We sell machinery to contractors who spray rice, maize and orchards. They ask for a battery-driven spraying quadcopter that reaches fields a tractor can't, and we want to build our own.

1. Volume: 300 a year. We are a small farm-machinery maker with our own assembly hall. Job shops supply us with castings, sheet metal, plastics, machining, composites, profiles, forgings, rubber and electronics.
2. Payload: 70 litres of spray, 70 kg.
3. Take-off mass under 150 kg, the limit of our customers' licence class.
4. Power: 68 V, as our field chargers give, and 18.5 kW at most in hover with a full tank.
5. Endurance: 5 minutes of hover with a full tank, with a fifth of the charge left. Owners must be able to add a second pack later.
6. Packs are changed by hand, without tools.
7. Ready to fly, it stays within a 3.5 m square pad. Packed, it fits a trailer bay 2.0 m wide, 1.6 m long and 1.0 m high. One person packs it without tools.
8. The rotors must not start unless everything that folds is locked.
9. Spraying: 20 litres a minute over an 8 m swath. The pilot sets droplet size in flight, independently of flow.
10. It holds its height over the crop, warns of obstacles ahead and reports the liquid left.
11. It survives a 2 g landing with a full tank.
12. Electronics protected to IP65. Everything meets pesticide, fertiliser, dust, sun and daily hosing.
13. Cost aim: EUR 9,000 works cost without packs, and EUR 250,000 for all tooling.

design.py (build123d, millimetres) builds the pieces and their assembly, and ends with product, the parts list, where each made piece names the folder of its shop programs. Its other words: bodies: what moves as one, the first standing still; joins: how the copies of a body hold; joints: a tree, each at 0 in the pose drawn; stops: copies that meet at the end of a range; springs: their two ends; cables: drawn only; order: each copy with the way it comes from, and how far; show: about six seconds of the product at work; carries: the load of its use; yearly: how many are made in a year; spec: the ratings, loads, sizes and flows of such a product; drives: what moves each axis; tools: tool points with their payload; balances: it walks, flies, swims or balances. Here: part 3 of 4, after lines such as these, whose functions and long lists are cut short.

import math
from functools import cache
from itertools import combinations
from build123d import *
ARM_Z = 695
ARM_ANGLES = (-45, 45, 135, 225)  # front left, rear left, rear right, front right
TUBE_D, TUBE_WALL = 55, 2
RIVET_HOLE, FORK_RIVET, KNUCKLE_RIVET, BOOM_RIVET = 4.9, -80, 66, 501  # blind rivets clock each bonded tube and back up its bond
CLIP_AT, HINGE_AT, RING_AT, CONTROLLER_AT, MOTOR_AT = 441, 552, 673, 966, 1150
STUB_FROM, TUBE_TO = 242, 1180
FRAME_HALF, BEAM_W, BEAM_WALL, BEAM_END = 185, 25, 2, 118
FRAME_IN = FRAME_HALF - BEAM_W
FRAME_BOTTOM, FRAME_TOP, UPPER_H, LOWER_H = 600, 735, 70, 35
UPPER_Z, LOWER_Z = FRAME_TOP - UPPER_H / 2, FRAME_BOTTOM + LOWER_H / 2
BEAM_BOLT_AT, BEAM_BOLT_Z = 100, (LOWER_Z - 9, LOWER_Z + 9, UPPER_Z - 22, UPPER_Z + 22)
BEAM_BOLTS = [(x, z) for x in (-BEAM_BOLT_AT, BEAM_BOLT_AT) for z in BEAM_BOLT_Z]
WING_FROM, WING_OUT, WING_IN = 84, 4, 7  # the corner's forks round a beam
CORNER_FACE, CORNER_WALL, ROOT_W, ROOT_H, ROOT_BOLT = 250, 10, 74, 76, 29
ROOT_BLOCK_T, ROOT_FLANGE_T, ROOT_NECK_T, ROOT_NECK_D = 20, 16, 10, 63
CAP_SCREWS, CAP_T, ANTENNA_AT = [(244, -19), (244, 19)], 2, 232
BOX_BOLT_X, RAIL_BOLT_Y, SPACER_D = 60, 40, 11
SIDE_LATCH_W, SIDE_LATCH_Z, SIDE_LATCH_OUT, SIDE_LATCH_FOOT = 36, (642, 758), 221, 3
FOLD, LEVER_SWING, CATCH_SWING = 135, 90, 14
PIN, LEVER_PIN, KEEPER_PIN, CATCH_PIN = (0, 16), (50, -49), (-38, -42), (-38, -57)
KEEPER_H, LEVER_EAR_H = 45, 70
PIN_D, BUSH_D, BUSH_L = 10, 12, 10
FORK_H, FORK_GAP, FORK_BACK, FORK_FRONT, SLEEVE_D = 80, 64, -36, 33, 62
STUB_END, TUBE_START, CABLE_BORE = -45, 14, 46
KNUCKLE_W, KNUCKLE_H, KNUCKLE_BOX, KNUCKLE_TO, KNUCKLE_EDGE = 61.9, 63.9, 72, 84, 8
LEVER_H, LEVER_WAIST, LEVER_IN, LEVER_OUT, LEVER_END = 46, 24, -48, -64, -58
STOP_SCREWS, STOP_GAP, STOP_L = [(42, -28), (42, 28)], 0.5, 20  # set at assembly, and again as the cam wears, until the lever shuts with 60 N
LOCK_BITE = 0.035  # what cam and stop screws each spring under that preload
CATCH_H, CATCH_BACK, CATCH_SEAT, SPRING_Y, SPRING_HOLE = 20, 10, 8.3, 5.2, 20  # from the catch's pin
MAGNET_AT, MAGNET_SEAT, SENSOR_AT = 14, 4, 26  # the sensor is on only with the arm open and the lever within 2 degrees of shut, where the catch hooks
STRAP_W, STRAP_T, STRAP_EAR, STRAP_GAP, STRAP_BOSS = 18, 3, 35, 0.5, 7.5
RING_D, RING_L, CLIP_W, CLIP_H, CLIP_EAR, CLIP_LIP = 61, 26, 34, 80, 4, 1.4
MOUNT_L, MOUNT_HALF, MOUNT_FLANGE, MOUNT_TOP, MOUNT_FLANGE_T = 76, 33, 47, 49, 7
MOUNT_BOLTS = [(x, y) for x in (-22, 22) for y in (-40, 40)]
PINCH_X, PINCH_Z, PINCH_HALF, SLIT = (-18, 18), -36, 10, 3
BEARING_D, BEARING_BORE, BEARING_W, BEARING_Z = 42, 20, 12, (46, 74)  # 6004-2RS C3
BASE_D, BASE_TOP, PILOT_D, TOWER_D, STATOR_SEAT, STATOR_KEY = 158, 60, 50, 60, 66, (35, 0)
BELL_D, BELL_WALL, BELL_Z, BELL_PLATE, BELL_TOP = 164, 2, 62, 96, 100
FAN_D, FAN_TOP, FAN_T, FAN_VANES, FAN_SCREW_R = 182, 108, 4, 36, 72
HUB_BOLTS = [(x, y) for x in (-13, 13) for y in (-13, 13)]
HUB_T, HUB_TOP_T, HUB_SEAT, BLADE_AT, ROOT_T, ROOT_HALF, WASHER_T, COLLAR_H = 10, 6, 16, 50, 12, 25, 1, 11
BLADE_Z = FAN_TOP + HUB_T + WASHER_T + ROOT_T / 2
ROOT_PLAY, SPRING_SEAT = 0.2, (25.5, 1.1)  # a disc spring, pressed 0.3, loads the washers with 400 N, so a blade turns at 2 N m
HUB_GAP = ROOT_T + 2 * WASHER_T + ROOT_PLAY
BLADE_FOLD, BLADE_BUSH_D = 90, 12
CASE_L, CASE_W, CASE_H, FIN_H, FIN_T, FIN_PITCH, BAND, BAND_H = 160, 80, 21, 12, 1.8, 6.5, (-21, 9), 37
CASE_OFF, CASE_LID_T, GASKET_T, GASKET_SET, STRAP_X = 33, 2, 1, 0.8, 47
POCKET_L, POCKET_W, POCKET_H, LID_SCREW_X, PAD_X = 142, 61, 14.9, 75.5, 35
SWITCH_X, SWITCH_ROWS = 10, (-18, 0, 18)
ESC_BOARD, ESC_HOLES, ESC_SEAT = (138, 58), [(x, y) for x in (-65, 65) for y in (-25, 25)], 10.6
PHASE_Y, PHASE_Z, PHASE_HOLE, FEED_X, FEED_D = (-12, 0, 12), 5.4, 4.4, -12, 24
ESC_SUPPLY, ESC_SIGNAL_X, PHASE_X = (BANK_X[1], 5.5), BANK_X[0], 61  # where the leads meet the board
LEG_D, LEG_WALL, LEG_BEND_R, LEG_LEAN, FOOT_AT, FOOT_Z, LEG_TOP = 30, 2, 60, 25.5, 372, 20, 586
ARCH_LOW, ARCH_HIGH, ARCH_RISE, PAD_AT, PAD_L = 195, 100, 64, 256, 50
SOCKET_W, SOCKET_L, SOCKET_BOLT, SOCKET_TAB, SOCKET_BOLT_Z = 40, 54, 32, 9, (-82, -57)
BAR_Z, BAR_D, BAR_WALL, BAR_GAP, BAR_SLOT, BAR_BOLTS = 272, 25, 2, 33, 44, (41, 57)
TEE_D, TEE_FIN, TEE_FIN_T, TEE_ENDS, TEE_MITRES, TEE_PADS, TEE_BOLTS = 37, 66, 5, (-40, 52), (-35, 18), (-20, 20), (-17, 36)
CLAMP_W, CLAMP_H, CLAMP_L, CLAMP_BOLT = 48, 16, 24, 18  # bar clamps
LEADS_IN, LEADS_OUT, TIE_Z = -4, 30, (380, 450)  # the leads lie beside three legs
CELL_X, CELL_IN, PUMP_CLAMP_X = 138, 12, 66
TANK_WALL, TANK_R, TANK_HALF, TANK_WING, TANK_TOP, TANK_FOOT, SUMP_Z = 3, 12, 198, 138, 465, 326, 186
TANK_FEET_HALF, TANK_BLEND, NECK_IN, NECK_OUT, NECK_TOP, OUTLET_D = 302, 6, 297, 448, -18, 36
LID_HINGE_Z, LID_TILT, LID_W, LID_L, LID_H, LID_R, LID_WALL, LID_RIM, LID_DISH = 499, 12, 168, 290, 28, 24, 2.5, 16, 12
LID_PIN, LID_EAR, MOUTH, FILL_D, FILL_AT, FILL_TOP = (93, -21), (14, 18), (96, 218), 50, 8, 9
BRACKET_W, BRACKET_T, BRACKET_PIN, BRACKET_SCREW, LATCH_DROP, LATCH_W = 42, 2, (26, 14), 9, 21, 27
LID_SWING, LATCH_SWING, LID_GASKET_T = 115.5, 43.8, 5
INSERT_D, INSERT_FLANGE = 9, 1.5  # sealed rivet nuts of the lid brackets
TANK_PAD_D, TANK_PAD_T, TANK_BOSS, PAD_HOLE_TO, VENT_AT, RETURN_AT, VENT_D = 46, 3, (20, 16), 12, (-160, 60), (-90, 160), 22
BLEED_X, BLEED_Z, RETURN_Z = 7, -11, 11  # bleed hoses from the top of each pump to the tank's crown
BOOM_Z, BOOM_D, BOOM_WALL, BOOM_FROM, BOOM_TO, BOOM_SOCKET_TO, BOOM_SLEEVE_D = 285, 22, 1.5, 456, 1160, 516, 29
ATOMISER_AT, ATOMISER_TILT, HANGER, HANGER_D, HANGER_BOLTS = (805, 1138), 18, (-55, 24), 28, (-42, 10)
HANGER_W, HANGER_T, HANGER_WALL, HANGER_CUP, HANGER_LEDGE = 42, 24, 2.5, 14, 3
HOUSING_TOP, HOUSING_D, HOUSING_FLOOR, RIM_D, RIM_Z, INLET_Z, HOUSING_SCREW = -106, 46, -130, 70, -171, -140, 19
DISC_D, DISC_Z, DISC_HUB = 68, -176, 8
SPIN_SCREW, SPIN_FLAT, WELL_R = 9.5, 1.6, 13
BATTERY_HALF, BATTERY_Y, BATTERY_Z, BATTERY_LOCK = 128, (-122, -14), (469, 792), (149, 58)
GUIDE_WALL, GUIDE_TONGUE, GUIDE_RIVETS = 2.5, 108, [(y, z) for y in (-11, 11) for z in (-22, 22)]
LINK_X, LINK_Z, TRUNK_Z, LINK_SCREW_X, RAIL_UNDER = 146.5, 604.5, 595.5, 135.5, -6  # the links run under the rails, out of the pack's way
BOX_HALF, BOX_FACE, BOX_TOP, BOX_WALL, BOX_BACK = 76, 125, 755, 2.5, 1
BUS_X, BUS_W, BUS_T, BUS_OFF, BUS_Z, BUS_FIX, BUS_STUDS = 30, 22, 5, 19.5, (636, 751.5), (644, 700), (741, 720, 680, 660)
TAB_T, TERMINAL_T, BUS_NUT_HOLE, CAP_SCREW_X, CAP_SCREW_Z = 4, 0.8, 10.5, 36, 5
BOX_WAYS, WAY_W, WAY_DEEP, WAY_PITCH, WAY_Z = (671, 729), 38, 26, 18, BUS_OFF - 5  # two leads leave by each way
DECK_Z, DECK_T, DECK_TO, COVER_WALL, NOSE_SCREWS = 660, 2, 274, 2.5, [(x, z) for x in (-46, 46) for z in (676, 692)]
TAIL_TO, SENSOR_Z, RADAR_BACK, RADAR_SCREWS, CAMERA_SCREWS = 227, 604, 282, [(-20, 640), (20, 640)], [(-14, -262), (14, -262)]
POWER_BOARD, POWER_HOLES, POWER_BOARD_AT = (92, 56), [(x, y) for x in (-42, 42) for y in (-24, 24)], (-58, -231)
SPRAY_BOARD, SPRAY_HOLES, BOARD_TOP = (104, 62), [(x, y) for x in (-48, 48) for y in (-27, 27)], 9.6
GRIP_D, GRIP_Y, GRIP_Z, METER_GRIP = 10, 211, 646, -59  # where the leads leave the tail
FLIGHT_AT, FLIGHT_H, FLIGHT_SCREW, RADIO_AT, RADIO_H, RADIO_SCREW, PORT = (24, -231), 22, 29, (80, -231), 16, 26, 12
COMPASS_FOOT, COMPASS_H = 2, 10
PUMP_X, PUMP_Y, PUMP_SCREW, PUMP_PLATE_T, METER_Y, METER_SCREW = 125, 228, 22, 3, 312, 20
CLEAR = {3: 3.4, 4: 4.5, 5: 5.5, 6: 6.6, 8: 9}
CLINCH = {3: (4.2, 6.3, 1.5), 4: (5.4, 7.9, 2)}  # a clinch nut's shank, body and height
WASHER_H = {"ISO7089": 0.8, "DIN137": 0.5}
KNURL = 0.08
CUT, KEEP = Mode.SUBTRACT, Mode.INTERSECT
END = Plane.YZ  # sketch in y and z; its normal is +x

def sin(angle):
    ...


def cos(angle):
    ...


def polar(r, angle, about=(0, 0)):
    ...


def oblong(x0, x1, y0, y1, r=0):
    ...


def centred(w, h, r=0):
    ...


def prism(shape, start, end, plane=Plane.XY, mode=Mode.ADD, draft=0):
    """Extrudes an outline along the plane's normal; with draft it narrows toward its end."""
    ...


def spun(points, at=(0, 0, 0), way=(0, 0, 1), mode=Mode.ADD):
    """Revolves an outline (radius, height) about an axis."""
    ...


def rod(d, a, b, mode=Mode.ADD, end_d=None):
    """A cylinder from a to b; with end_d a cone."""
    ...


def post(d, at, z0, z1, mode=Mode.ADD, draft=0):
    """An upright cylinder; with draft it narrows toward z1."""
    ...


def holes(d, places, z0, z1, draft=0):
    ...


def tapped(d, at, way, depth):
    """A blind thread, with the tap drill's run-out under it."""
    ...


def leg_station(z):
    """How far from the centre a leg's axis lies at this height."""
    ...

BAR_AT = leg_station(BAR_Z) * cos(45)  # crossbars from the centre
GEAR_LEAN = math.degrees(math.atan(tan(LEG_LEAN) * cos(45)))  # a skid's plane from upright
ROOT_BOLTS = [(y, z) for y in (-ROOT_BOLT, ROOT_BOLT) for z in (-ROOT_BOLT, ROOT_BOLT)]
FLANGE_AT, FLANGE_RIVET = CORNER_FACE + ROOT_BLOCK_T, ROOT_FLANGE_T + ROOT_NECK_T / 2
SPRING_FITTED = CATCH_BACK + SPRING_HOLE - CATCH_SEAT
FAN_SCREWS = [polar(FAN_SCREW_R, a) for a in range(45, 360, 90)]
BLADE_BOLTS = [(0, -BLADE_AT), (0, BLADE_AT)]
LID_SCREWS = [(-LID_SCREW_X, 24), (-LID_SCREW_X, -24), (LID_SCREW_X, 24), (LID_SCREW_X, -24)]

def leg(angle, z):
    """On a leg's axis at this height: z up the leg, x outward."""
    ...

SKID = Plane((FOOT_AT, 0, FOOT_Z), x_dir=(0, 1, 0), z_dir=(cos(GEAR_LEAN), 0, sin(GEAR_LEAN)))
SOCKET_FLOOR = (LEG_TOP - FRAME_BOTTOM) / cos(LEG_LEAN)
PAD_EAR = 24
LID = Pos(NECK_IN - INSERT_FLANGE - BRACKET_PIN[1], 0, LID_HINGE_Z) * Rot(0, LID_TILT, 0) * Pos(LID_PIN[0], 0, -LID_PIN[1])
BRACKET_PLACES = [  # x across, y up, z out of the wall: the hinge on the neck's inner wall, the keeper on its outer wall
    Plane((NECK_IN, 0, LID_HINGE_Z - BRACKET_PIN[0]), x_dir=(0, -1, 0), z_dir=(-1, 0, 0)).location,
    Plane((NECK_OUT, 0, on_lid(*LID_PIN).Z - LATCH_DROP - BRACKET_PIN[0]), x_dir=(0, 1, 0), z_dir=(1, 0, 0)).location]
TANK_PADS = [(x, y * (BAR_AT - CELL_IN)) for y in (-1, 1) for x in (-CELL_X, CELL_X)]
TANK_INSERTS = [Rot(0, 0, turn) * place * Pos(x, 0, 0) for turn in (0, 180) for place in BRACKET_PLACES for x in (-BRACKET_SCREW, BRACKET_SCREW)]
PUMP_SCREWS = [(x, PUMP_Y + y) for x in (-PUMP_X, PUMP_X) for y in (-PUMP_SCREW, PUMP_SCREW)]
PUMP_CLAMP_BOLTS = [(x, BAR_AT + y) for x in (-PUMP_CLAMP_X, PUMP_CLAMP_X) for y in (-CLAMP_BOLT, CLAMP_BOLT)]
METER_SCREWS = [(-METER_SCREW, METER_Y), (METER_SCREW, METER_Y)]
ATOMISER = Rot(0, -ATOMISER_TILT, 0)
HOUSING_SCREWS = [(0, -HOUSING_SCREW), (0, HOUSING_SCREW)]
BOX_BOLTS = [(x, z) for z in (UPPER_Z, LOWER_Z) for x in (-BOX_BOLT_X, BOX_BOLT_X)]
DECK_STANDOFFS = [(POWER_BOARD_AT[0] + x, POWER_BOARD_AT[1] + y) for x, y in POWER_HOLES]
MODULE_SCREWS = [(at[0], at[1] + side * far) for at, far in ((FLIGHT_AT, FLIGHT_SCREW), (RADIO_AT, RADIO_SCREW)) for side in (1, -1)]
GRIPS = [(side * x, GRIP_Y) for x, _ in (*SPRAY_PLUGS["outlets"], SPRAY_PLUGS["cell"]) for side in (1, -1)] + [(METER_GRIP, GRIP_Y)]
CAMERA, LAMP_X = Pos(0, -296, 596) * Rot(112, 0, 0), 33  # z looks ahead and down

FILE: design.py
def make_camera_mount():
    face = Plane(CAMERA)
    with BuildPart() as mount:
        prism(oblong(-24, 84, -274, -252, 4), SENSOR_Z - 10, SENSOR_Z)
        prism(oblong(-20, 70, -12, 4, 3), 0, -26, face)
        rod(32, (56, -281, 598), (84, -281, 598))
        prism(oblong(-40, 40, -300, -240), SENSOR_Z, SENSOR_Z + 20, mode=CUT)
        for at in CAMERA_SCREWS:
            tapped(4, (*at, SENSOR_Z), (0, 0, -1), 8)
    return mount.part


def module(size, screw, rows, aerials=()):
    with BuildPart() as unit:
        prism(centred(size[0], 2 * screw - 10, 4), 0, size[1])
        chamfer(unit.edges().group_by(Axis.Z)[-1], 1.5)
        prism(centred(12, 2 * screw + 8, 3), 0, 3)
        with Locations((0, 0, size[1])), GridLocations(PORT, PORT, 3, rows):
            Box(9, 6, 8, mode=CUT)  # keyed sockets
        holes(CLEAR[3], [(0, -screw), (0, screw)], 0, 3)
        for at in aerials:
            spun([(0, 0), (4.5, 0), (4.5, 12), (3.5, 48, 2), (0, 48)], (*at, size[1]))
    return unit.part


def make_flight_controller():
    return module((56, FLIGHT_H), FLIGHT_SCREW, 3)


def make_radio():
    """Its two aerials stand under the plastic nose."""
    return module((42, RADIO_H), RADIO_SCREW, 1, [(-14, -14), (14, -14)])


def make_fold_sensor():
    with BuildPart() as sensor:
        rod(TUBE_D - 2 * TUBE_WALL - 0.06, (-10, 0, 0), (10, 0, 0))
        prism(oblong(-10, 10, -30, -20.5), -4, 4, mode=KEEP)
    return sensor.part


CELL_H = TANK_FOOT - TANK_PAD_T - BAR_Z - CLAMP_H


def make_load_cell():
    with BuildPart() as cell:
        prism(oblong(-22, 22, -26, 36, 14), 0, 13)
        post(50, (0, CELL_IN), 13, CELL_H - 8)
        post(12.05, (0, CELL_IN), CELL_H - 18, CELL_H - 8, CUT)
        for y in (-CLAMP_BOLT, CLAMP_BOLT):
            tapped(5, (0, y, 0), (0, 0, 1), 10)
    return cell.part


def make_cell_stud():
    """Swivels in its load cell, so a spanner draws it tight on the tank's insert while the cell stays in line with the crossbar"""
    with BuildPart() as stud:
        post(12, (0, 0), CELL_H - 17.5, CELL_H - 8)
        prism(hexagon(19), CELL_H - 8, CELL_H)
        post(8, (0, 0), CELL_H, CELL_H + 11)
    return stud.part


def make_ground_radar():
    with BuildPart() as radar:
        prism(centred(56, 50, 6), -14, 0)
        chamfer(radar.edges().group_by(Axis.Z)[0], 3)
        for y in (-CLAMP_BOLT, CLAMP_BOLT):
            tapped(5, (0, y, 0), (0, 0, -1), 10)
    return radar.part


def make_compass():
    """Sits on the front crossbar, far from the field of the bus bars and links"""
    with BuildPart() as compass:
        prism(centred(CLAMP_L, CLAMP_W, 3), 0, COMPASS_FOOT)
        prism(centred(CLAMP_L, CLAMP_L, 3), COMPASS_FOOT, COMPASS_H)
        holes(CLEAR[5], [(0, -CLAMP_BOLT), (0, CLAMP_BOLT)], 0, COMPASS_FOOT)
    return compass.part


def make_tank_insert():
    with BuildPart() as insert:
        spun([(3, INSERT_FLANGE), (6.5, INSERT_FLANGE), (6.5, 0), (INSERT_D / 2, 0), (INSERT_D / 2, -15), (0, -15), (0, -13), (3, -13)])
    return insert.part


def make_vent_grommet():
    r, under = VENT_D / 2, -TANK_WALL
    with BuildPart() as grommet:
        spun([(8, 3), (r + 4, 3), (r + 4, 0), (r + 0.3, 0), (r + 0.3, under), (r + 0.8, under), (r - 0.5, under - 3), (8, under - 3)])
    return grommet.part


def make_vent_valve():
    """Lets air out of the tank's crown as it fills, and in as it empties."""
    under = -TANK_WALL - 3
    with BuildPart() as valve:
        spun([(5, 15), (0, 15), (0, 18), (13, 18, 3), (13, 3), (8.2, 3), (8.2, under), (8.7, under), (7.5, under - 4), (5, under - 4)])
        rod(8, (-13, 0, 9), (13, 0, 9), CUT)
    return valve.part


def bleed_tail(at, way, bore):
    """A tail for hose of 4 mm bore, with its union nut."""
    spun([(bore / 2, 0), (5, 0), (5, 9), (3.1, 9), (3.1, 2), (2.1, 2), (2.4, 8), (1.8, 12), (bore / 2, 12)], at, way)


def make_bleed_return():
    """Takes the pumps' air back into the tank, and 0.7 litres a minute from each while it runs."""
    under = -TANK_WALL - 3
    with BuildPart() as elbow:
        spun([(5, 14), (0, 14), (0, 17), (13, 17, 2), (13, 3), (8.2, 3), (8.2, under), (8.7, under), (7.5, under - 4), (5, under - 4)])
        prism(oblong(-13, 13, 6, 13), 3, 17)
        for x in (-BLEED_X, BLEED_X):
            bleed_tail((x, 13, RETURN_Z), (0, 1, 0), 3)
            rod(3.2, (x, 13, RETURN_Z), (x, 0, RETURN_Z), CUT)
        rod(4, (-9, 0, RETURN_Z), (9, 0, RETURN_Z), CUT)
    return elbow.part


def barb(at, way, length=18):
    """A hose tail for 8 mm bore, with the union nut that holds the hose on it."""
    spun([(3, 0), (8, 0), (8, 13), (6.1, 13), (6.1, 3), (4.2, 3), (4.2, length - 6), (4.7, length - 6), (3.8, length), (3, length)], at, way)


def make_outlet_filter():
    """The head stays on the tank with both hoses; its union nut lets the tails face the pumps. Its valve is left out"""
    with BuildPart() as head:
        spun([(0, 12), (12, 12), (12, -7), (27, -7), (27, -30), (0, -30)])
        prism(hexagon(36), -7, 0)
        spun([(0, 12), (8, 12), (8, -11), (22, -11), (22, -30), (0, -30)], mode=CUT)
        for x in (-13, 13):
            barb((x, 21, -18), (0, 1, 0), 24)
            rod(6, (x, 10, -18), (x, 30, -18), CUT)
    return head.part


def make_filter_bowl():
    with BuildPart() as bowl:
        spun([(19, -24), (21.95, -24), (21.95, -30), (26, -30), (25, -50, 5), (0, -50), (0, -47), (19, -47)])
        with Locations((0, 0, -38)), PolarLocations(26, 8):
            Box(4, 3, 14)
    return bowl.part


PUMP_DROP, VOLUTE_Y = 34, -36


def make_pump():
    """Hangs from z = 0, its axis along y. A 1 mm bleed at the top of the volute lets the tank flood it, so it primes against shut valves"""
    with BuildPart() as pump:
        spun([(3, -48), (30, -48, 4), (30, -22), (25, -22), (25, 34, 3), (0, 34), (0, -27), (26, -27), (26, -44), (3, -44)], (0, 0, -PUMP_DROP), (0, 1, 0))
        prism(centred(2 * PUMP_SCREW + 14, 24, 4), 0, -16)
        barb((0, -48, -PUMP_DROP), (0, -1, 0))
        bleed_tail((0, -47, BLEED_Z), (0, -1, 0), 3)
        rod(1, (0, -49, BLEED_Z), (0, -43, BLEED_Z), CUT)
        barb((0, VOLUTE_Y, -PUMP_DROP - 28), (0, 0, -1), 22)
        post(6, (0, VOLUTE_Y), -PUMP_DROP - 20, -PUMP_DROP - 32, CUT)
        rod(6.1, (0, -28, -PUMP_DROP), (0, 10, -PUMP_DROP), CUT)
        for x in (-PUMP_SCREW, PUMP_SCREW):
            tapped(5, (x, 0, 0), (0, 0, -1), 10)
    return pump.part


def make_impeller():
    with BuildPart() as impeller:
        spun([(0, -36), (3, -36), (3, 1.3), (22, 1.3), (22, 5), (0, 5)])
        with Locations((0, 0, 11.35)), PolarLocations(14, 6):
            Box(15, 2, 12.7)
    return impeller.part


def make_flowmeter():
    with BuildPart() as meter:
        prism(centred(72, 34, 5), -38, 0)
        for side in (1, -1):
            barb((side * 22, 0, -38), (0, 0, -1))
            barb((side * 36, 0, -24), (side, 0, 0))
            post(6.4, (side * 22, 0), -38, -28, CUT)
            rod(6.4, (side * 26, 0, -24), (side * 36, 0, -24), CUT)
            prism(oblong(side * 17, side * 27, -5, 5), -29, -19, mode=CUT)
            tapped(5, (side * METER_SCREW, 0, 0), (0, 0, -1), 10)
    return meter.part


def make_atomiser_motor():
    with BuildPart() as motor:
        spun([(2.55, 0), (14, 0), (14, 30, 2), (0, 30), (0, 26), (2.55, 26)])
        for y in (-SPIN_SCREW, SPIN_SCREW):
            tapped(3, (0, y, 0), (0, 0, 1), 7)
    return motor.part


def make_atomiser_shaft():
    shoulder = DISC_Z + DISC_HUB + WASHER_H["ISO7089"] - HOUSING_FLOOR
    with BuildPart() as shaft:
        spun([(0, 25.9), (2.5, 25.9), (2.5, shoulder), (2, shoulder), (2, shoulder - 15.8), (0, shoulder - 15.8)])
        prism(oblong(SPIN_FLAT, 3, -3, 3), shoulder, shoulder - 16, mode=CUT)
    return shaft.part


FEED_OFF, VALVE_Z, HOSE_OFF, HOSE_TURN = -40, (-112, -80), 42, 30
HOSE_Y, HOSE_Z = polar(HOSE_OFF, HOSE_TURN - 90)
VALVE_HEAD = (HOSE_Z - FEED_OFF * sin(ATOMISER_TILT)) / cos(ATOMISER_TILT)


def make_feed_elbow():
    with BuildPart() as elbow:
        rod(8.1, (-HOUSING_D / 2 - 1, 0, INLET_Z), (-10, 0, INLET_Z))  # its stem is ribbed
        rod(12, (-HOUSING_D / 2 - 0.3, 0, INLET_Z), (FEED_OFF - 6, 0, INLET_Z))
        spun([(0, 0), (4.1, 0), (4.1, 11), (4.6, 11), (3.8, 16), (0, 16)], (FEED_OFF, 0, INLET_Z))
        rod(5, (FEED_OFF - 2, 0, INLET_Z), (-10, 0, INLET_Z), CUT)
        post(5, (FEED_OFF, 0), INLET_Z, INLET_Z + 16, CUT)
    return elbow.part


def make_feed_hose():
    with BuildPart() as hose:
        spun(oblong(4, 6, INLET_Z + 6, VALVE_Z[0]))
    return hose.part


def feed_valve(branch):
    """Its riser passes the hanger's neck and ends in tails that lie along the boom."""
    low, high = VALVE_Z
    head, along = Vector(0, HOSE_Y, VALVE_HEAD), Vector(cos(ATOMISER_TILT), 0, -sin(ATOMISER_TILT))
    with BuildPart() as valve:
        spun([(0, low - 10), (3.8, low - 10), (4.6, low - 5), (4.1, low - 5), (4.1, low), (7, low), (9, low + 5), (9, high - 6), (6, high), (6, high + 12), (0, high + 12)])
        rod(9, (0, 0, high + 6), (0, HOSE_Y + 6, high + 6))
        post(10, (0, HOSE_Y), high, VALVE_HEAD)
        rod(12, head - along * 8, head + along * 8)
        for way in (along * -1, along)[:1 + branch]:
            barb(head + way * 8, way)
            rod(6, head - way * 3, head + way * 8, CUT)
        post(5, (0, 0), low - 10, high + 9, CUT)
        rod(4.6, (0, 0, high + 6), (0, HOSE_Y, high + 6), CUT)
        post(5, (0, HOSE_Y), high + 3, VALVE_HEAD, CUT)
    return valve.part


def make_branch_valve():
    return feed_valve(True)


def make_end_valve():
    return feed_valve(False)


def make_hose_clip():
    with BuildPart() as clip:
        prism([(-5, -50, 4), (5, -50, 4), (5, 18, 3), (-5, 18, 3)], -6, 6, END)
        rod(BOOM_D + 6, (-6, 0, 0), (6, 0, 0))
        rod(18, (-6, 0, -HOSE_OFF), (6, 0, -HOSE_OFF))
        rod(BOOM_D, (-6, 0, 0), (6, 0, 0), CUT)
        rod(12.4, (-6, 0, -HOSE_OFF), (6, 0, -HOSE_OFF), CUT)
    return clip.part


def make_cable_tie():
    """Round a leg and the leads beside it"""
    with BuildPart() as tie:
        for off, mode in ((1.2, Mode.ADD), (0, CUT)):
            with BuildSketch() as loop:
                Circle(LEG_D / 2 + off)
                with Locations((LEADS_IN, LEADS_OUT)):
                    Circle(2.1 + off)
                make_hull()
            extrude(loop.sketch, 2.4, both=True, mode=mode)
    return tie.part


def make_thermal_pad():
    """Soft enough to settle round the switches and lie on the board's copper"""
    with BuildPart() as pad:
        prism(centred(38, 56), ESC_SEAT, POCKET_H)
        with Locations(*[(x, y, ESC_SEAT) for x in (-SWITCH_X, SWITCH_X) for y in SWITCH_ROWS]):
            Box(12.5, 10.2, 2 * 2.3, mode=CUT)
    return pad.part


# ---------------------------------------------------------------- standard parts
def ring(outer, inner, height):
    with BuildPart() as part:
        spun(oblong(inner / 2, outer / 2, 0, height))
    return part.part


def hexagon(across):
    return [polar(across / 2 / cos(30), a) for a in range(0, 360, 60)]

@cache
def standard(name):
    """A standard part by its name, such as ISO4762 M5x40."""
    kind, *_, size = name.split()
    d, *rest = (float(v) for v in size.strip("M").split("x"))
    length = rest[0] if rest else 0
    key = {2.9: 2, 3: 2.5, 4: 3, 4.2: 3, 5: 4, 6: 5, 8: 6}.get(d)
    shank = [(0, -length), (d * 0.39, -length), (d / 2, d * 0.11 - length), (d / 2, 0)]
    with BuildPart() as part:
        if kind == "ISO4762":
            r = {3: 5.5, 4: 7, 5: 8.5, 6: 10, 8: 13}[d] / 2
            spun([*shank, (r, 0), (r, 0.9 * d), (0.9 * r, d), (0, d)])
            prism(hexagon(key), 0.45 * d, d, mode=CUT)
        elif kind == "ISO7380":
            r = {3: 5.7, 4: 7.6, 5: 9.5, 6: 10.5, 8: 14}[d] / 2
            spun([*shank, (r, 0), (r, 0.08 * d), (0.8 * r, 0.33 * d), (0.42 * r, 0.55 * d), (0, 0.55 * d)])
            prism(hexagon(0.6 * d), 0.22 * d, d, mode=CUT)
        elif kind == "ISO10642":
            spun([*shank[:3], (d / 2, -0.62 * d), (1.12 * d, 0), (0, 0)])
            prism(hexagon(0.6 * d), -0.44 * d, 0, mode=CUT)
        elif kind == "TAPPING":
            spun([(0, -length), (0.1 * d, -length), (d / 2, 0.8 * d - length), (d / 2, 0), (0.95 * d, 0), (0.95 * d, 0.48 * d), (0.62 * d, 0.83 * d), (0, 0.83 * d)])
            prism(hexagon(0.6 * d), 0.4 * d, d, mode=CUT)
        elif kind == "ISO10511":
            across, body, height = {4: (7, 3.2, 5), 5: (8, 4.7, 6.2), 8: (13, 6.8, 9.2)}[d]
            prism(hexagon(across), 0, body)
            rod(0.94 * across, (0, 0, body), (0, 0, height), end_d=0.8 * across)
            post(d, (0, 0), 0, height, CUT)
        elif kind == "ISO2338":
            spun([(0, 0), (0.4 * d, 0), (d / 2, 0.1 * d), (d / 2, length - 0.1 * d), (0.4 * d, length), (0, length)])
        elif kind == "knurled":
            crest = (d + KNURL) / 2
            spun([(0, 0), (0.4 * d, 0), (d / 2, 0.1 * d), (d / 2, length - 1.6 * d), (crest, length - 1.5 * d), (crest, length - 0.1 * d), (0.4 * d, length), (0, length)])
        elif kind == "CLINCH":
            shank, body, height = CLINCH[d]
            spun([(d / 2, -0.9), (shank / 2, -0.9), (shank / 2, 0), (body / 2, 0), (body / 2, height), (d / 2, height)])
        elif kind in ("ISO7089", "DIN137"):
            spun(oblong(d / 2 + 0.15, {4: 9, 5: 10, 8: 16}[d] / 2, 0, WASHER_H[kind]))
        elif kind == "ISO4026":
            spun([*shank, (0, 0)])
            prism(hexagon(d / 2), -0.6 * d, 0, mode=CUT)
        elif kind == "INSERT":
            spun(oblong(d / 2, d / 2 + 0.5, -length, 0))
        elif kind == "STANDOFF":
            spun(oblong(d / 2, 2.1, 0, length))
        elif kind == "MAGNET":
            post(d, (0, 0), 0, length)
    return part.part


def make_hinge_pin():
    with BuildPart() as pin:
        spun([(0, -FORK_H - 13), (4, -FORK_H - 13), (4, -FORK_H), (PIN_D / 2 - 0.01, -FORK_H), (PIN_D / 2 - 0.01, 0), (8, 0), (8, 6), (7, 7), (0, 7)])
        prism(hexagon(5), 3, 7, mode=CUT)
    return pin.part


def make_tail_post():
    with BuildPart() as spacer:
        prism(hexagon(8), 0, TAIL_TO - FRAME_HALF - DECK_T)
        post(5, (0, 0), 0, TAIL_TO - FRAME_HALF - DECK_T, CUT)
    return spacer.part


def make_bearing_outer():
    return ring(BEARING_D, 27.2, BEARING_W)


def make_bearing_inner():
    return ring(27, BEARING_BORE, BEARING_W)


# ---------------------------------------------------------------- where each copy stands, and the order in which it goes in
# Screws without a lock nut or a wave washer go in with thread locker; it is listed as no join
UP, DOWN, OUT, IN, LEFT, RIGHT = (0, 0, 1), (0, 0, -1), (1, 0, 0), (-1, 0, 0), (0, 1, 0), (0, -1, 0)
STANDARD = {"Screw": "ISO4762", "Button screw": "ISO7380", "Countersunk screw": "ISO10642", "Tapping screw": "TAPPING", "Lock nut": "ISO10511", "Dowel": "ISO2338",
            "Insert": "INSERT", "Standoff": "STANDOFF", "Magnet": "MAGNET", "Clinch nut": "CLINCH", "Washer": "ISO7089", "Wave washer": "DIN137", "Set screw": "ISO4026",
            "Knurled pin": "knurled stainless pin"}
places, bodies, joins, joints, stops, drives, springs, mains = {}, {"frame": []}, [], [], [], [], [], {}


def facing(at, way):
    return Plane(at, z_dir=way).location


class Bench:
    """Steps of assembly, told in the axes of one part of the craft."""

    def __init__(self, base=Location(), body="frame", steps=None):
        self.base, self.body, self.steps = base, body, [] if steps is None else steps

    def at(self, place=Location(), body=None):
        return Bench(self.base * place, body or self.body, self.steps)

    def aside(self, place=Location(), body=None):
        return Bench(self.base * place, body or self.body)

    def point(self, *p):
        return [round(v, 3) for v in (self.base * Pos(*p)).position]

    def way(self, way):
        return [round(v, 5) for v in ((self.base * Pos(way)).position - self.base.position).normalized()]

    def copy(self, piece, place=Location(), body=None):
        places.setdefault(piece, []).append(self.base * place)
        name = f"{piece}-{len(places[piece])}"
        bodies.setdefault(body or self.body, []).append(name)
        return name

    def step(self, names, way=UP, travel=30):
        self.steps.append({"put": names, "from": self.way(way), "travel": travel} if self.steps else {"put": names})

    def put(self, piece, place=Location(), way=UP, travel=30, join=None):
        name = self.copy(piece, place)
        self.step([name], way, travel)
        if join:
            joins.append([name, *join])
        return name

    def screws(self, piece, spots, way, path=None):
        """Screws or nuts that bear on these spots and come from one side, or along a path."""
        names = [self.copy(piece, facing(spot, way)) for spot in spots]
        if path:
            self.steps.append({"put": names, "path": [[round(v * Vector(move).length, 3) for v in self.way(move)] for move in path]})
        else:
            self.step(names, way, float(piece.rpartition("x")[2]) + 5 if "x" in piece else 15)
        return names

    def rivet(self, spot, way, into, path=None):
        joins.append([*self.screws("Blind rivet", [spot], way, path), into, "crimp"])

    def fit(self, name, group, way, travel):
        self.steps.append({"group": name, "steps": group.steps})
        self.step(["@" + name], way, travel)

    def hinge(self, name, moves, at=(0, 0, 0), axis=UP, **more):
        joints.append({"name": name, "type": "hinge", "on": self.body, "moves": moves, "at": self.point(*at), "axis": self.way(axis), **more})

    def bar_clamp(self, first):
        """Two halves round a crossbar that runs along x."""
        for way in (first, tuple(-v for v in first)):
            self.put("Bar clamp", Rot(180 * (way == DOWN), 0, 0), way)


def lifted(spots, z):
    return [(*p, z) for p in spots]


def stop(joint, at, *between):
    stops.append({"joint": joint, "at": at, "between": list(between)})


def build_tank(bench):
    tank = bench.put("Tank")
    bench.put("Tank outlet", Pos(0, 0, SUMP_Z), DOWN, join=(tank, "weld"))
    bench.step([bench.copy(part, Pos(0, 0, SUMP_Z - 16)) for part in ("Outlet filter", "Filter bowl")], DOWN)
    for fitting, at in (("Vent valve", VENT_AT), ("Bleed return", RETURN_AT)):
        crown = bench.at(Pos(*at, TANK_TOP))
        crown.put(fitting, join=(crown.put("Vent grommet", join=(tank, "snap")), "snap"), travel=40)
    for at in TANK_PADS:
        pad = bench.put("Tank pad", Pos(*at, TANK_FOOT), DOWN, join=(tank, "weld"))
        bench.put("Insert M8x12", facing((*at, TANK_FOOT - TANK_PAD_T), DOWN), DOWN, join=(pad, "press"))
    for place in TANK_INSERTS:
        bench.at(place).put("Tank insert", join=(tank, "crimp"))
    for n, turn in enumerate((0, 180), 1):
        side, lid_name, latch_name = bench.at(Rot(0, 0, turn)), f"lid {n}", f"lid latch {n}"
        brackets = []
        for place in BRACKET_PLACES:
            wall = side.at(place * Pos(0, 0, INSERT_FLANGE))
            brackets.append((wall, wall.put("Lid bracket")))
            wall.screws("Button screw M6x12", [(x, 0, BRACKET_T) for x in (-BRACKET_SCREW, BRACKET_SCREW)], UP)
        neck, group = side.at(LID), side.aside(LID, lid_name)
        neck.put("Strainer", Pos(0, 0, NECK_TOP), travel=60, join=(tank, "rests"))
        lid = group.put("Filler lid")
        group.put("Lid gasket", Pos(0, 0, -LID_DISH - LID_WALL - LID_GASKET_T), DOWN, join=(lid, "glue"))
        group.put("Filler cap", join=(lid, "press"))
        pivot = Pos(LID_PIN[0], 0, LID_PIN[1])
        latch = group.at(pivot * Rot(0, -LID_TILT, 0), latch_name).put("Lid latch", way=OUT)
        group.put("Knurled pin 4x36", pivot * facing((0, 18, 0), RIGHT), RIGHT, 45, (lid, "press"))
        neck.fit(lid_name, group, UP, 60)
        pins = [wall.put("Knurled pin 4x42", facing((BRACKET_W / 2, *BRACKET_PIN), IN), IN, 50, (bracket, "press")) for wall, bracket in brackets]
        neck.hinge(lid_name, lid_name, (-LID_PIN[0], 0, LID_PIN[1]), RIGHT, range=[0, LID_SWING], after={latch_name: LATCH_SWING})
        group.hinge(latch_name, latch_name, (LID_PIN[0], 0, LID_PIN[1]), RIGHT, range=[0, LATCH_SWING], holds_by=[latch, pins[1]])
        stop(lid_name, LID_SWING, lid, f"Side latch-{2 * n}")
        stop(latch_name, 0, latch, pins[1])
        stop(latch_name, LATCH_SWING, latch, lid)


def build_crossbars(bench):
    """The tank stands on four load cells on the front and rear bars; the pumps hang from the rear one."""
    for turn in (0, 180):
        bar = bench.at(Rot(0, 0, turn) * Pos(0, -BAR_AT, BAR_Z))
        cells = [bar.at(Pos(x, 0, 0)) for x in (-CELL_X, CELL_X)]
        for cell in cells:
            cell.step([cell.copy("Load cell", Pos(0, 0, CLAMP_H)), cell.copy("Cell stud", Pos(0, CELL_IN, CLAMP_H))], DOWN)
            cell.put("Bar clamp", way=DOWN)
        bar.put("Crossbar", Rot(-GEAR_LEAN, 0, 0), DOWN)
        for cell in cells:
            cell.put("Bar clamp", Rot(180, 0, 0), DOWN)
            cell.screws("Screw M5x40", [(0, y, -CLAMP_H) for y in (-CLAMP_BOLT, CLAMP_BOLT)], DOWN)
    middle = bench.at(Pos(0, -BAR_AT, BAR_Z))
    middle.bar_clamp(UP)
    middle.put("Ground radar", Pos(0, 0, -CLAMP_H), DOWN)
    middle.put("Compass", Pos(0, 0, CLAMP_H))
    middle.screws("Screw M5x40", [(0, y, CLAMP_H + COMPASS_FOOT) for y in (-CLAMP_BOLT, CLAMP_BOLT)], UP, [(0, 0, 43), (30, 0, 0), (0, -150, 0)])  # in from the front, under the tank
    for x in (-PUMP_CLAMP_X, PUMP_CLAMP_X):
        bench.at(Pos(x, BAR_AT, BAR_Z)).bar_clamp(UP)
    pumps = bench.aside(Pos(0, 0, BAR_Z - CLAMP_H - PUMP_PLATE_T))
    pumps.put("Pump plate")
    for n, x in enumerate((-PUMP_X, PUMP_X), 1):
        pump = pumps.at(Pos(x, PUMP_Y, 0) * Rot(0, 0, -math.copysign(90, x)))
        shaft = pump.at(Pos(0, 0, -PUMP_DROP) * Rot(90, 0, 0) * Pos(0, 0, 26))
        pair = [pump.copy("Pump"), shaft.copy("Pump impeller", body=f"impeller {n}")]
        pumps.step(pair, DOWN)
        shaft.hinge(f"pump {n}", f"impeller {n}")
        drives.append({"joint": f"pump {n}", "by": pair, "rated": 0.13, "peak": 0.26, "speed": 66000})
    pumps.put("Flowmeter", Pos(0, METER_Y, 0), DOWN)
    pumps.screws("Button screw M5x10", lifted(PUMP_SCREWS + METER_SCREWS, PUMP_PLATE_T), UP)
    bench.fit("pumps", pumps, DOWN, 60)
    bench.screws("Screw M5x45", lifted(PUMP_CLAMP_BOLTS, BAR_Z - CLAMP_H - PUMP_PLATE_T), DOWN)
    bench.screws("Lock nut M5", lifted(PUMP_CLAMP_BOLTS, BAR_Z + CLAMP_H), UP)


def bolt_bar(bar):
    spots = [side * (BAR_AT - at) for side in (1, -1) for at in BAR_BOLTS]
    bar.screws("Button screw M5x35", [(x, -BAR_D / 2, 0) for x in spots], RIGHT)
    bar.screws("Lock nut M5", [(x, BAR_D / 2, 0) for x in spots], LEFT)


def build_gear(bench):
    for n, turn in enumerate((0, 180), 1):
        skid = bench.aside(Rot(0, 0, turn))
        skid.put("Skid", SKID.location)
        for angle in ARM_ANGLES[:2]:
            tee = skid.at(leg(angle, BAR_Z))
            tee.put("Leg tee", travel=420)
            rear = sin(angle + turn) > 0
            if rear:
                mains[angle + turn] = skid.at(Rot(0, 0, angle)).put("Boom socket", Pos(leg_station(BOOM_Z), 0, BOOM_Z), OUT)
            tee.screws("Screw M5x50", [(TEE_PADS[0], 0, z) for z in TEE_BOLTS], IN)
            if not rear:
                tee.screws("Lock nut M5", [(TEE_PADS[1], 0, z) for z in TEE_BOLTS], OUT)
            top = skid.at(leg(angle, FRAME_BOTTOM))
            top.put("Leg socket", travel=70)
            top.screws("Screw M5x50", [(0, -SOCKET_W / 2, SOCKET_FLOOR - SOCKET_BOLT)], RIGHT)
            top.screws("Lock nut M5", [(0, SOCKET_W / 2, SOCKET_FLOOR - SOCKET_BOLT)], LEFT)
        bar = skid.at(Rot(0, 0, 90) * Pos(0, -BAR_AT, BAR_Z) * Rot(-GEAR_LEAN, 0, 0))
        bar.put("Crossbar", way=DOWN, travel=70)
        bolt_bar(bar)
        for x in (-PAD_AT, PAD_AT):
            pad = skid.at(SKID.location * Pos(x, 0, 0))
            pad.put("Foot pad")
            pad.put("Foot pad", Rot(0, 180, 0), DOWN)
            for size, y, z in (("M4x45", 0, FOOT_Z - 1), ("M4x20", PAD_EAR, 6)):
                pad.screws("Button screw " + size, [(0, y, z)], UP)
                pad.screws("Lock nut M4", [(0, y, -z)], DOWN)
        bench.fit(f"skid {n}", skid, (cos(turn), 0, 0), 400)
    for turn in (0, 180):
        bolt_bar(bench.at(Rot(0, 0, turn) * Pos(0, -BAR_AT, BAR_Z) * Rot(-GEAR_LEAN, 0, 0)))


BOX = Plane((0, -FRAME_IN, 0), x_dir=(-1, 0, 0), z_dir=LEFT).location  # the front power box


def lug(pole, stud, across):
    """A ring lug on a bus bar: it points to its own side, or aslant across the other bar."""
    return Pos(pole * BUS_X, BUS_STUDS[stud], BUS_OFF) * Rot(180, 0, 90 - 90 * pole + 200 * across)


def mount_board(deck, plate, board, spots, middle):
    for spot in spots:
        deck.put("Standoff M3x8", Pos(*spot, 0), DOWN, 12, (plate, "press"))
    deck.put(board, Pos(*middle, 8))
    deck.screws("Screw M3x6", lifted(spots, BOARD_TOP), UP)


def build_frame(bench):
    for angle in ARM_ANGLES:
        corner, side = bench.at(Rot(0, 0, angle)), bench.at(Rot(0, 0, angle + 135))
        kind = "side" if angle % 180 == 135 else "cross"
        corner.put("Corner", Pos(0, 0, ARM_Z), travel=150)
        bolts = BEAM_BOLTS + (BOX_BOLTS if kind == "cross" else [(-RAIL_BOLT_Y, LOWER_Z), (RAIL_BOLT_Y, LOWER_Z)])
        for level, middle, height in (("Lower", LOWER_Z, LOWER_H), ("Upper", UPPER_Z, UPPER_H)):
            member = side.aside()
            tube = member.put(f"{level} {kind} beam", Pos(0, BEAM_W / 2 - FRAME_HALF, middle))
            member.step([member.copy("Beam sleeve", facing((x, BEAM_WALL - FRAME_HALF, z), LEFT)) for x, z in bolts if abs(z - middle) < height / 2], LEFT)
            if (level, kind) == ("Upper", "side"):
                inside = member.at(Rot(0, 0, -90) * Pos(0, 0, UPPER_Z))
                inside.put("Battery guide", way=IN)
                for y, z in GUIDE_RIVETS:
                    inside.rivet((FRAME_IN - 3, y, z), IN, tube)
            side.fit(f"{level} beam {angle}", member, UP, FRAME_TOP - middle + height)
    for turn in (0, 90, 180, 270):
        side, latched = bench.at(Rot(0, 0, turn)), [(x, z) for x, z in BEAM_BOLTS if turn % 180 and z in BEAM_BOLT_Z[:2]]
        side.screws("Button screw M5x35", [(x, -FRAME_HALF - WING_OUT, z) for x, z in BEAM_BOLTS if (x, z) not in latched], RIGHT)
        if latched:
            for x in (-BEAM_BOLT_AT, BEAM_BOLT_AT):
                side.step([side.copy(part, Pos(x, 0, 0) * Rot(0, 0, -90)) for part in ("Side latch", "Side latch catch")], RIGHT)
            side.screws("Button screw M5x40", [(x, -FRAME_HALF - WING_OUT - SIDE_LATCH_FOOT, z) for x, z in latched], RIGHT)
    for angle in ARM_ANGLES:
        corner, front = bench.aside(Rot(0, 0, angle) * Pos(0, 0, FRAME_TOP)), sin(angle) < 0
        corner.put("Antenna plate" if front else "Corner cap")
        if front:
            corner.put("Antenna", Pos(ANTENNA_AT, 0, CAP_T))
            corner.screws("Button screw M5x10", [(ANTENNA_AT, 0, 0)], DOWN)
        bench.fit(f"cap {angle}", corner, UP, 20)
        bench.at(corner.base).screws("Button screw M4x10", lifted(CAP_SCREWS, CAP_T), UP)
    for turn in (0, 180):
        side, box = bench.at(Rot(0, 0, turn)), bench.aside(Rot(0, 0, turn) * BOX)
        side.put("Battery rail", Pos(0, 0, LOWER_Z), IN)
        side.screws("Button screw M5x35", [(FRAME_HALF, y, LOWER_Z) for y in (-RAIL_BOLT_Y, RAIL_BOLT_Y)], OUT)
        for y in (-BATTERY_LOCK[1], BATTERY_LOCK[1]):
            side.put("Link clip", Pos(0, y, 0), DOWN)
            side.screws("Button screw M4x10", [(LINK_SCREW_X, y, LOWER_Z + RAIL_UNDER - 2)], DOWN)
        shell = box.put("Power box")
        for x in (-BUS_X, BUS_X):
            for y in BUS_FIX:
                box.put("Insert M4x8", facing((x, y, BUS_OFF + BUS_T), DOWN), DOWN, 40, (shell, "press"))
            bar = box.aside(Pos(x, 0, BUS_OFF))
            bar.put("Bus nut", Pos(0, BUS_STUDS[0], BUS_T), join=(bar.put("Bus bar"), "press"))
            box.fit(f"bus bar {turn} {x}", bar, DOWN, 40)
            box.screws("Button screw M4x10", [(x, y, BUS_OFF) for y in BUS_FIX], DOWN)
        box.put("Battery socket", way=DOWN, travel=40)
        for pole in (1, -1):
            for stud, across in ((1, turn == 0), (2, False), (3, True)):  # link, near arm, far arm
                box.put("Ring lug", lug(pole, stud, across), DOWN)
            for part, z in (("Wave washer M5", BUS_OFF - 2), ("Screw M5x8", BUS_OFF - 2 - WASHER_H["DIN137"])):
                box.screws(part, [(pole * BUS_X, y, z) for y in BUS_STUDS[1:]], DOWN)
            tab = box.at(Pos(pole * BUS_X, BUS_STUDS[0], BUS_OFF - TAB_T) * Rot(180, 0, 0))
            tab.put("Branch fuse" if pole > 0 else "Branch lug")
            tab.screws("Wave washer M8", [(0, 0, TERMINAL_T)], UP)
            tab.screws("Button screw M8x16", [(0, 0, TERMINAL_T + WASHER_H["DIN137"])], UP)
            for y in BOX_WAYS:
                box.put("Box grommet", Pos(pole * (BOX_HALF - BOX_WALL / 2 - 0.2), y, 0), DOWN, join=(shell, "press"))
        box.put("Power box back", way=DOWN)
        side.fit(f"power box {turn}", box, LEFT, 30)
        side.at(BOX).screws("Screw M5x40", lifted(BOX_BOLTS, BOX_BACK + 3), UP, [(0, 0, 85), (0, 220, 0)])
    deck = bench.aside(Pos(0, 0, DECK_Z))
    plate = deck.put("Nose deck", Pos(0, 0, -DECK_Z))
    for x, z in NOSE_SCREWS:
        deck.put("Clinch nut M4", facing((x, DECK_T - DECK_TO, z - DECK_Z), LEFT), LEFT, 10, (plate, "press"))
    for at in MODULE_SCREWS:
        deck.put("Clinch nut M3", facing((*at, 0), DOWN), DOWN, 10, (plate, "press"))
    mount_board(deck, plate, "Power board", DECK_STANDOFFS, POWER_BOARD_AT)
    deck.put("Flight controller", Pos(*FLIGHT_AT, DECK_T))
    deck.put("Radio", Pos(*RADIO_AT, DECK_T))
    deck.screws("Screw M3x8", lifted(MODULE_SCREWS, DECK_T + 3), UP)
    bench.fit("nose deck", deck, RIGHT, 30)
    bench.screws("Lock nut M5", [(x, -FRAME_HALF - DECK_T, z) for x, z in BOX_BOLTS[:2]], RIGHT)
    tail = bench.aside(Rot(0, 0, 180) * Pos(0, -FRAME_HALF, UPPER_Z) * Rot(90, 0, 0))
    tray = tail.at(tail.base.inverse())
    plate = tray.put("Tail deck")
    for at in GRIPS:
        tray.put("Cord grip", Pos(*at, GRIP_Z), travel=12, join=(plate, "snap"))
    mount_board(tail, plate, "Spray board", SPRAY_HOLES, (0, 0))
    bench.fit("tail deck", tail, LEFT, 30)
    for x, z in BOX_BOLTS[:2]:
        bench.put("Tail post", facing((x, FRAME_HALF + DECK_T, z), LEFT), LEFT, 20)
    bench.screws("Lock nut M5", [(x, FRAME_HALF, z) for x, z in BOX_BOLTS[2:]], LEFT)


def build_motor(motor, rotor):
    spin = motor.at(body=rotor)
    base = motor.put("Motor base")
    bearings = []
    for z, way in zip(BEARING_Z, (DOWN, UP)):
        bearings.append([motor.copy("Bearing outer ring", Pos(0, 0, z)), spin.copy("Bearing inner ring", Pos(0, 0, z))])
        motor.step(bearings[-1], way)
        joins.append([bearings[-1][0], base, "press"])
        if way == DOWN:
            spin.put("Bearing spacer", Pos(0, 0, z + BEARING_W), travel=40)
    motor.put("Dowel 4x12", Pos(*STATOR_KEY, BASE_TOP), join=(base, "press"))
    stator = motor.put("Stator", travel=40, join=(base, "glue"))
    bell = spin.aside()
    cup = bell.put("Motor bell")
    magnets = bell.put("Magnet ring", way=DOWN, travel=40, join=(cup, "glue"))
    shaft = bell.put("Motor shaft", way=DOWN, travel=60)
    bell.put("Fan disc")
    bell.screws("Countersunk screw M4x12", lifted(FAN_SCREWS, FAN_TOP), UP)
    hub = bell.put("Hub", Pos(0, 0, FAN_TOP))
    bell.screws("Screw M6x35", lifted(HUB_BOLTS, FAN_TOP + HUB_SEAT), UP)
    motor.fit(rotor, bell, UP, 60)
    joins.extend([inner, shaft, "press"] for _, inner in bearings)
    spin.put("Shaft washer", Pos(0, 0, BEARING_Z[0] - 3), DOWN)
    spin.screws("Screw M8x20", [(0, 0, BEARING_Z[0] - 3)], DOWN)
    motor.hinge(rotor, rotor, (0, 0, BELL_TOP))
    drives.append({"joint": rotor, "by": [stator, magnets], "rated": 25, "peak": 45, "speed": 12900})  # 24 N m to hover at 1620 rpm, 43 at 2150
    return hub


CONTROLLER = Pos(CONTROLLER_AT, -GASKET_SET - CASE_OFF - CASE_LID_T, 0) * Rot(90, 0, 0)  # the case's rim


def build_controller(case):
    body = case.put("Controller case")
    for y in PHASE_Y:
        case.put("Cable bush", facing((CASE_L / 2, y, PHASE_Z), OUT), OUT, 15, (body, "press"))
    case.put("Thermal pad", Pos(PAD_X, 0, 0), DOWN, join=(body, "glue"))
    filled = case.aside()
    board = filled.put("Controller board", Pos(0, 0, ESC_SEAT - 1.6))
    for y in PHASE_Y:
        filled.put("Phase socket", Pos(PHASE_X, y, PHASE_Z), DOWN, 10, (board, "solder"))
    case.fit(board.lower(), filled, DOWN, 30)
    case.screws("Screw M3x8", lifted(ESC_HOLES, ESC_SEAT - 1.6), DOWN)
    case.put("Controller gasket", Pos(0, 0, -GASKET_SET - 0.1), DOWN)
    lid = case.put("Controller lid", Pos(0, 0, -GASKET_SET - CASE_LID_T), DOWN)
    case.screws("Screw M3x8", lifted(LID_SCREWS, -GASKET_SET - CASE_LID_T), DOWN)
    case.put("Lead seal", Pos(FEED_X, 0, -GASKET_SET - CASE_LID_T), DOWN, join=(lid, "press"))


def build_arm(bench, n):
    arm_name, lever_name, catch_name, rotor = (f"{part} {n}" for part in ("arm", "lock", "catch", "rotor"))
    outward = lambda x: Plane((x, 0, 0), x_dir=LEFT, z_dir=OUT).location
    bench.screws("Screw M8x20", [(CORNER_FACE + SOCKET_TAB, 0, z) for z in SOCKET_BOLT_Z], OUT)
    stub = bench.aside()
    stub_tube = stub.put("Stub tube", Pos(STUB_FROM, 0, 0))
    stub.put("Root flange", outward(FLANGE_AT), IN, 70, (stub_tube, "glue"))
    for way in (UP, DOWN):
        stub.rivet((FLANGE_AT + FLANGE_RIVET, 0, way[2] * ROOT_NECK_D / 2), way, stub_tube)
    stub.put("Root block", outward(CORNER_FACE), IN, 40, (stub_tube, "glue"))
    bench.fit(f"stub {n}", stub, OUT, 50)
    bench.screws("Screw M6x45", [(FLANGE_AT + ROOT_FLANGE_T - 4, y, z) for y, z in ROOT_BOLTS], OUT)  # before the fork stands in the driver's way
    hinge = bench.at(Pos(HINGE_AT, 0, 0))
    connector = hinge.aside()
    bush = connector.put("Plug bush")
    pair = [connector.copy("Arm socket"), connector.copy("Arm plug")]
    connector.step(pair, OUT, 50)
    hinge.fit(f"connector {n}", connector, OUT, 50)
    joins.extend([bush, part, "press"] for part in (pair[0], stub_tube))
    fork = hinge.put("Hinge fork", way=OUT, travel=80, join=(stub_tube, "glue"))
    for way in (UP, DOWN):
        hinge.rivet((FORK_RIVET, 0, way[2] * SLEEVE_D / 2), way, stub_tube, [(0, 0, 60 * way[2]), (200, 0, 0)])
    stop_screws = hinge.screws(f"Set screw M5x{STOP_L}", [(x, LOCK_BITE - KNUCKLE_W / 2 - STOP_L, z) for x, z in STOP_SCREWS], RIGHT, [(0, -35, 0)])

    arm = bench.aside(body=arm_name)
    tube = arm.put("Arm tube", Pos(HINGE_AT + TUBE_START, 0, 0))
    arm.put("Fold sensor", Pos(HINGE_AT + SENSOR_AT, 0, 0), IN, 30, (tube, "glue"))
    ring_copy = arm.put("Tube ring", outward(RING_AT), IN, 140, (tube, "glue"))
    knuckle = arm.put("Hinge knuckle", Pos(HINGE_AT, 0, 0), IN, 80, (tube, "glue"))
    for way in (UP, DOWN):
        arm.rivet((HINGE_AT + KNUCKLE_RIVET, 0, way[2] * KNUCKLE_H / 2), way, tube)
    for z, way in ((-KNUCKLE_H / 2, DOWN), (KNUCKLE_H / 2 - BUSH_L, UP)):
        arm.put("Hinge bush", Pos(HINGE_AT + PIN[0], PIN[1], z), way, 15, (knuckle, "press"))
    end = arm.at(Pos(MOTOR_AT, 0, 0))
    mount = end.put("Motor mount", way=OUT, travel=80, join=(tube, "clamp"))
    end.screws("Screw M5x20", [(x, PINCH_HALF, PINCH_Z) for x in PINCH_X], LEFT)
    for way in (LEFT, RIGHT):
        end.screws("Button screw M5x8", [(0, way[1] * MOUNT_HALF, 0)], way)
    motor = end.aside()
    hub = build_motor(motor, rotor)
    end.fit(f"motor {n}", motor, UP, 30)
    end.screws("Screw M6x18", lifted(MOUNT_BOLTS, MOUNT_TOP - MOUNT_FLANGE_T), DOWN)
    end.put("Mount cap", outward(MOUNT_L / 2), OUT, join=(mount, "press"))
    case = arm.aside(CONTROLLER)
    build_controller(case)
    straps = [arm.at(Pos(CONTROLLER_AT + x, 0, 0)) for x in (-STRAP_X, STRAP_X)]
    for strap in straps:
        strap.put("Controller saddle", Rot(90, 0, 0), RIGHT, 40)
    arm.fit(f"controller {n}", case, RIGHT, 30)
    for strap in straps:
        strap.put("Tube strap", Rot(-90, 0, 0), LEFT, 40, (tube, "clamp"))
        strap.screws("Screw M4x50", [(0, STRAP_BOSS, z) for z in (-STRAP_EAR, STRAP_EAR)], LEFT)
    bench.fit(arm_name, arm, OUT, 100)

    hinge.put("Hinge pin", Pos(*PIN, FORK_H / 2), travel=100)
    hinge.screws("Lock nut M8", [(*PIN, -FORK_H / 2)], DOWN)
    lock = hinge.aside(body=lever_name)
    lever = lock.put("Lock lever")
    lock.put("Magnet 8x14", facing((MAGNET_AT, LEVER_IN - MAGNET_SEAT, 0), LEFT), LEFT, 10, (lever, "glue"))
    spring_ends = [(CATCH_PIN[0] + CATCH_SEAT + x, CATCH_PIN[1] + SPRING_Y, 0) for x in (0, SPRING_FITTED)]
    spring = lock.put("Catch spring", facing(spring_ends[0], OUT), IN, 50)
    catch = lock.at(body=catch_name).put("Lock catch", Pos(*CATCH_PIN, 0), IN, 40)
    lock.put("Knurled pin 4x45", Pos(*CATCH_PIN, -22.5), travel=50, join=(lever, "press"))
    hinge.fit(lever_name, lock, (0.3, -1, 0), 40)
    hinge.put("Knurled pin 6x70", Pos(*LEVER_PIN, -LEVER_EAR_H / 2), travel=90, join=(fork, "press"))
    keeper = hinge.put("Knurled pin 4x45", Pos(*KEEPER_PIN, -KEEPER_H / 2), travel=90, join=(fork, "press"))
    springs.append({"copy": spring, "from": [catch_name, hinge.point(*spring_ends[0])], "to": [lever_name, hinge.point(*spring_ends[1])]})

    clip = bench.put("Stowage clip", Pos(CLIP_AT, 0, 0), LEFT, 40)
    bench.put("Tube strap", Pos(CLIP_AT, 0, 0) * Rot(90, 0, 0), RIGHT, 40)
    bench.screws("Screw M4x20", [(CLIP_AT, -STRAP_BOSS, z) for z in (-STRAP_EAR, STRAP_EAR)], RIGHT)
    bench.screws("Lock nut M4", [(CLIP_AT, STRAP_GAP + CLIP_EAR, z) for z in (-STRAP_EAR, STRAP_EAR)], LEFT)

    stowed = {f"blade {n}a": -BLADE_FOLD, f"blade {n}b": BLADE_FOLD}
    hinge.hinge(f"fold {n}", arm_name, (*PIN, 0), range=[0, FOLD], after={catch_name: CATCH_SWING, lever_name: LEVER_SWING, **stowed}, holds_by=[knuckle, lever])
    hinge.hinge(lever_name, lever_name, (*LEVER_PIN, 0), range=[0, LEVER_SWING], after={catch_name: CATCH_SWING}, holds_by=[catch, keeper])
    lock.hinge(catch_name, catch_name, (*CATCH_PIN, 0), DOWN, range=[0, CATCH_SWING])
    stop(f"fold {n}", 0, knuckle, stop_screws[0])
    stop(f"fold {n}", FOLD, ring_copy, clip)
    for joint, ends, pair in ((lever_name, (0, LEVER_SWING), (lever, fork)), (catch_name, (0, CATCH_SWING), (catch, lever))):
        for at in ends:
            stop(joint, at, *pair)
    return hub


def build_propeller(bench, n, hub):
    top = FAN_TOP + HUB_T + HUB_GAP
    for letter, (x, y) in zip("ab", BLADE_BOLTS):
        name, bolt = f"blade {n}{letter}", bench.at(Pos(x, y, 0))
        bolt.put("Blade bush", Pos(0, 0, FAN_TOP + HUB_T))
        bolt.put("Friction washer", Pos(0, 0, FAN_TOP + HUB_T))
        hand, moulding = "CW" if n % 2 else "CCW", bolt.aside(Pos(0, 0, BLADE_Z) * Rot(0, 0, math.copysign(90, y)), name)
        blade_copy = moulding.put(f"Blade {hand}", join=(moulding.put(f"Blade core {hand}"), "overmould"))
        bolt.fit(name, moulding, UP, 30)
        washer = bolt.put("Friction washer", Pos(0, 0, top - ROOT_PLAY - WASHER_T))
        bolt.put("Disc spring", Pos(0, 0, top - ROOT_PLAY))
        bolt.hinge(name, name, (0, 0, BLADE_Z), range=[-BLADE_FOLD, BLADE_FOLD], holds_by=[washer, blade_copy])
        for at in (-BLADE_FOLD, BLADE_FOLD):
            stop(name, at, blade_copy, hub)
    bench.put("Hub plate", Pos(0, 0, top))
    for x, y in BLADE_BOLTS:
        bench.put("Bolt collar", Pos(x, y, top + HUB_TOP_T))
    bench.screws("Screw M8x40", lifted(BLADE_BOLTS, top + HUB_TOP_T + COLLAR_H), UP)

def build_boom(bench, socket, first):
    tube = bench.put("Boom tube", Pos(BOOM_FROM, 0, 0), OUT, 70, (socket, "glue"))
    bench.rivet((BOOM_RIVET, 0, -BOOM_SLEEVE_D / 2), DOWN, tube)
    bench.put("Hose clip", Pos(587, 0, 0) * Rot(HOSE_TURN, 0, 0), OUT, 600, (tube, "clamp"))
    for n, x in enumerate(ATOMISER_AT, first):
        name, unit = f"atomiser {n}", bench.aside(Pos(x, 0, 0) * ATOMISER)
        housing = unit.put("Atomiser housing")
        pair = [unit.copy("Atomiser motor", Pos(0, 0, HOUSING_FLOOR)), unit.copy("Atomiser shaft", Pos(0, 0, HOUSING_FLOOR), name)]
        unit.step(pair, UP, 60)
        unit.screws("Screw M3x8", [(0, y, HOUSING_FLOOR - 2.5) for y in (-SPIN_SCREW, SPIN_SCREW)], DOWN)
        spin = unit.at(body=name)
        spin.put("Washer M4", Pos(0, 0, DISC_Z + DISC_HUB), DOWN)
        spin.put("Atomiser disc", way=DOWN)
        spin.screws("Lock nut M4", [(0, 0, DISC_Z)], DOWN)
        elbow = unit.put("Feed elbow", way=IN, join=(housing, "press"))
        hose = unit.put("Feed hose", Pos(FEED_OFF, 0, 0), join=(elbow, "press"))
        unit.put("Branch valve" if n == first else "End valve", Pos(FEED_OFF, 0, 0), join=(hose, "press"))
        for half in ("Hanger left half", "Hanger right half"):
            unit.put(half, ATOMISER.inverse(), travel=20)
        unit.screws("Tapping screw 2.9x13", lifted(HOUSING_SCREWS, HOUSING_TOP + HANGER_LEDGE), UP)
        bench.fit(name, unit, OUT, BOOM_TO - x + 70)
        bench.screws("Button screw M4x35", [(x + at, -HANGER_D / 2 - 0.5, 0) for at in HANGER_BOLTS], RIGHT)
        bench.screws("Lock nut M4", [(x + at, HANGER_D / 2 + 0.5, 0) for at in HANGER_BOLTS], LEFT)
        unit.hinge(name, name, (0, 0, DISC_Z))
        drives.append({"joint": name, "by": pair, "rated": 0.08, "peak": 0.15, "speed": 72000})
    bench.put("Boom plug", facing((BOOM_TO, 0, 0), OUT), OUT, join=(tube, "press"))


def build_ties(bench):
    for angle, side, skid in zip(ARM_ANGLES, (-1, 1, -1), ("Skid-1", "Skid-1", "Skid-2")):
        for z in TIE_Z:
            tie = bench.copy("Cable tie", leg(angle, z) * Rot(90 - 90 * side, 0, 0))
            bench.steps.append({"put": [tie], "in_place": "tied"})
            joins.append([tie, skid, "tie"])
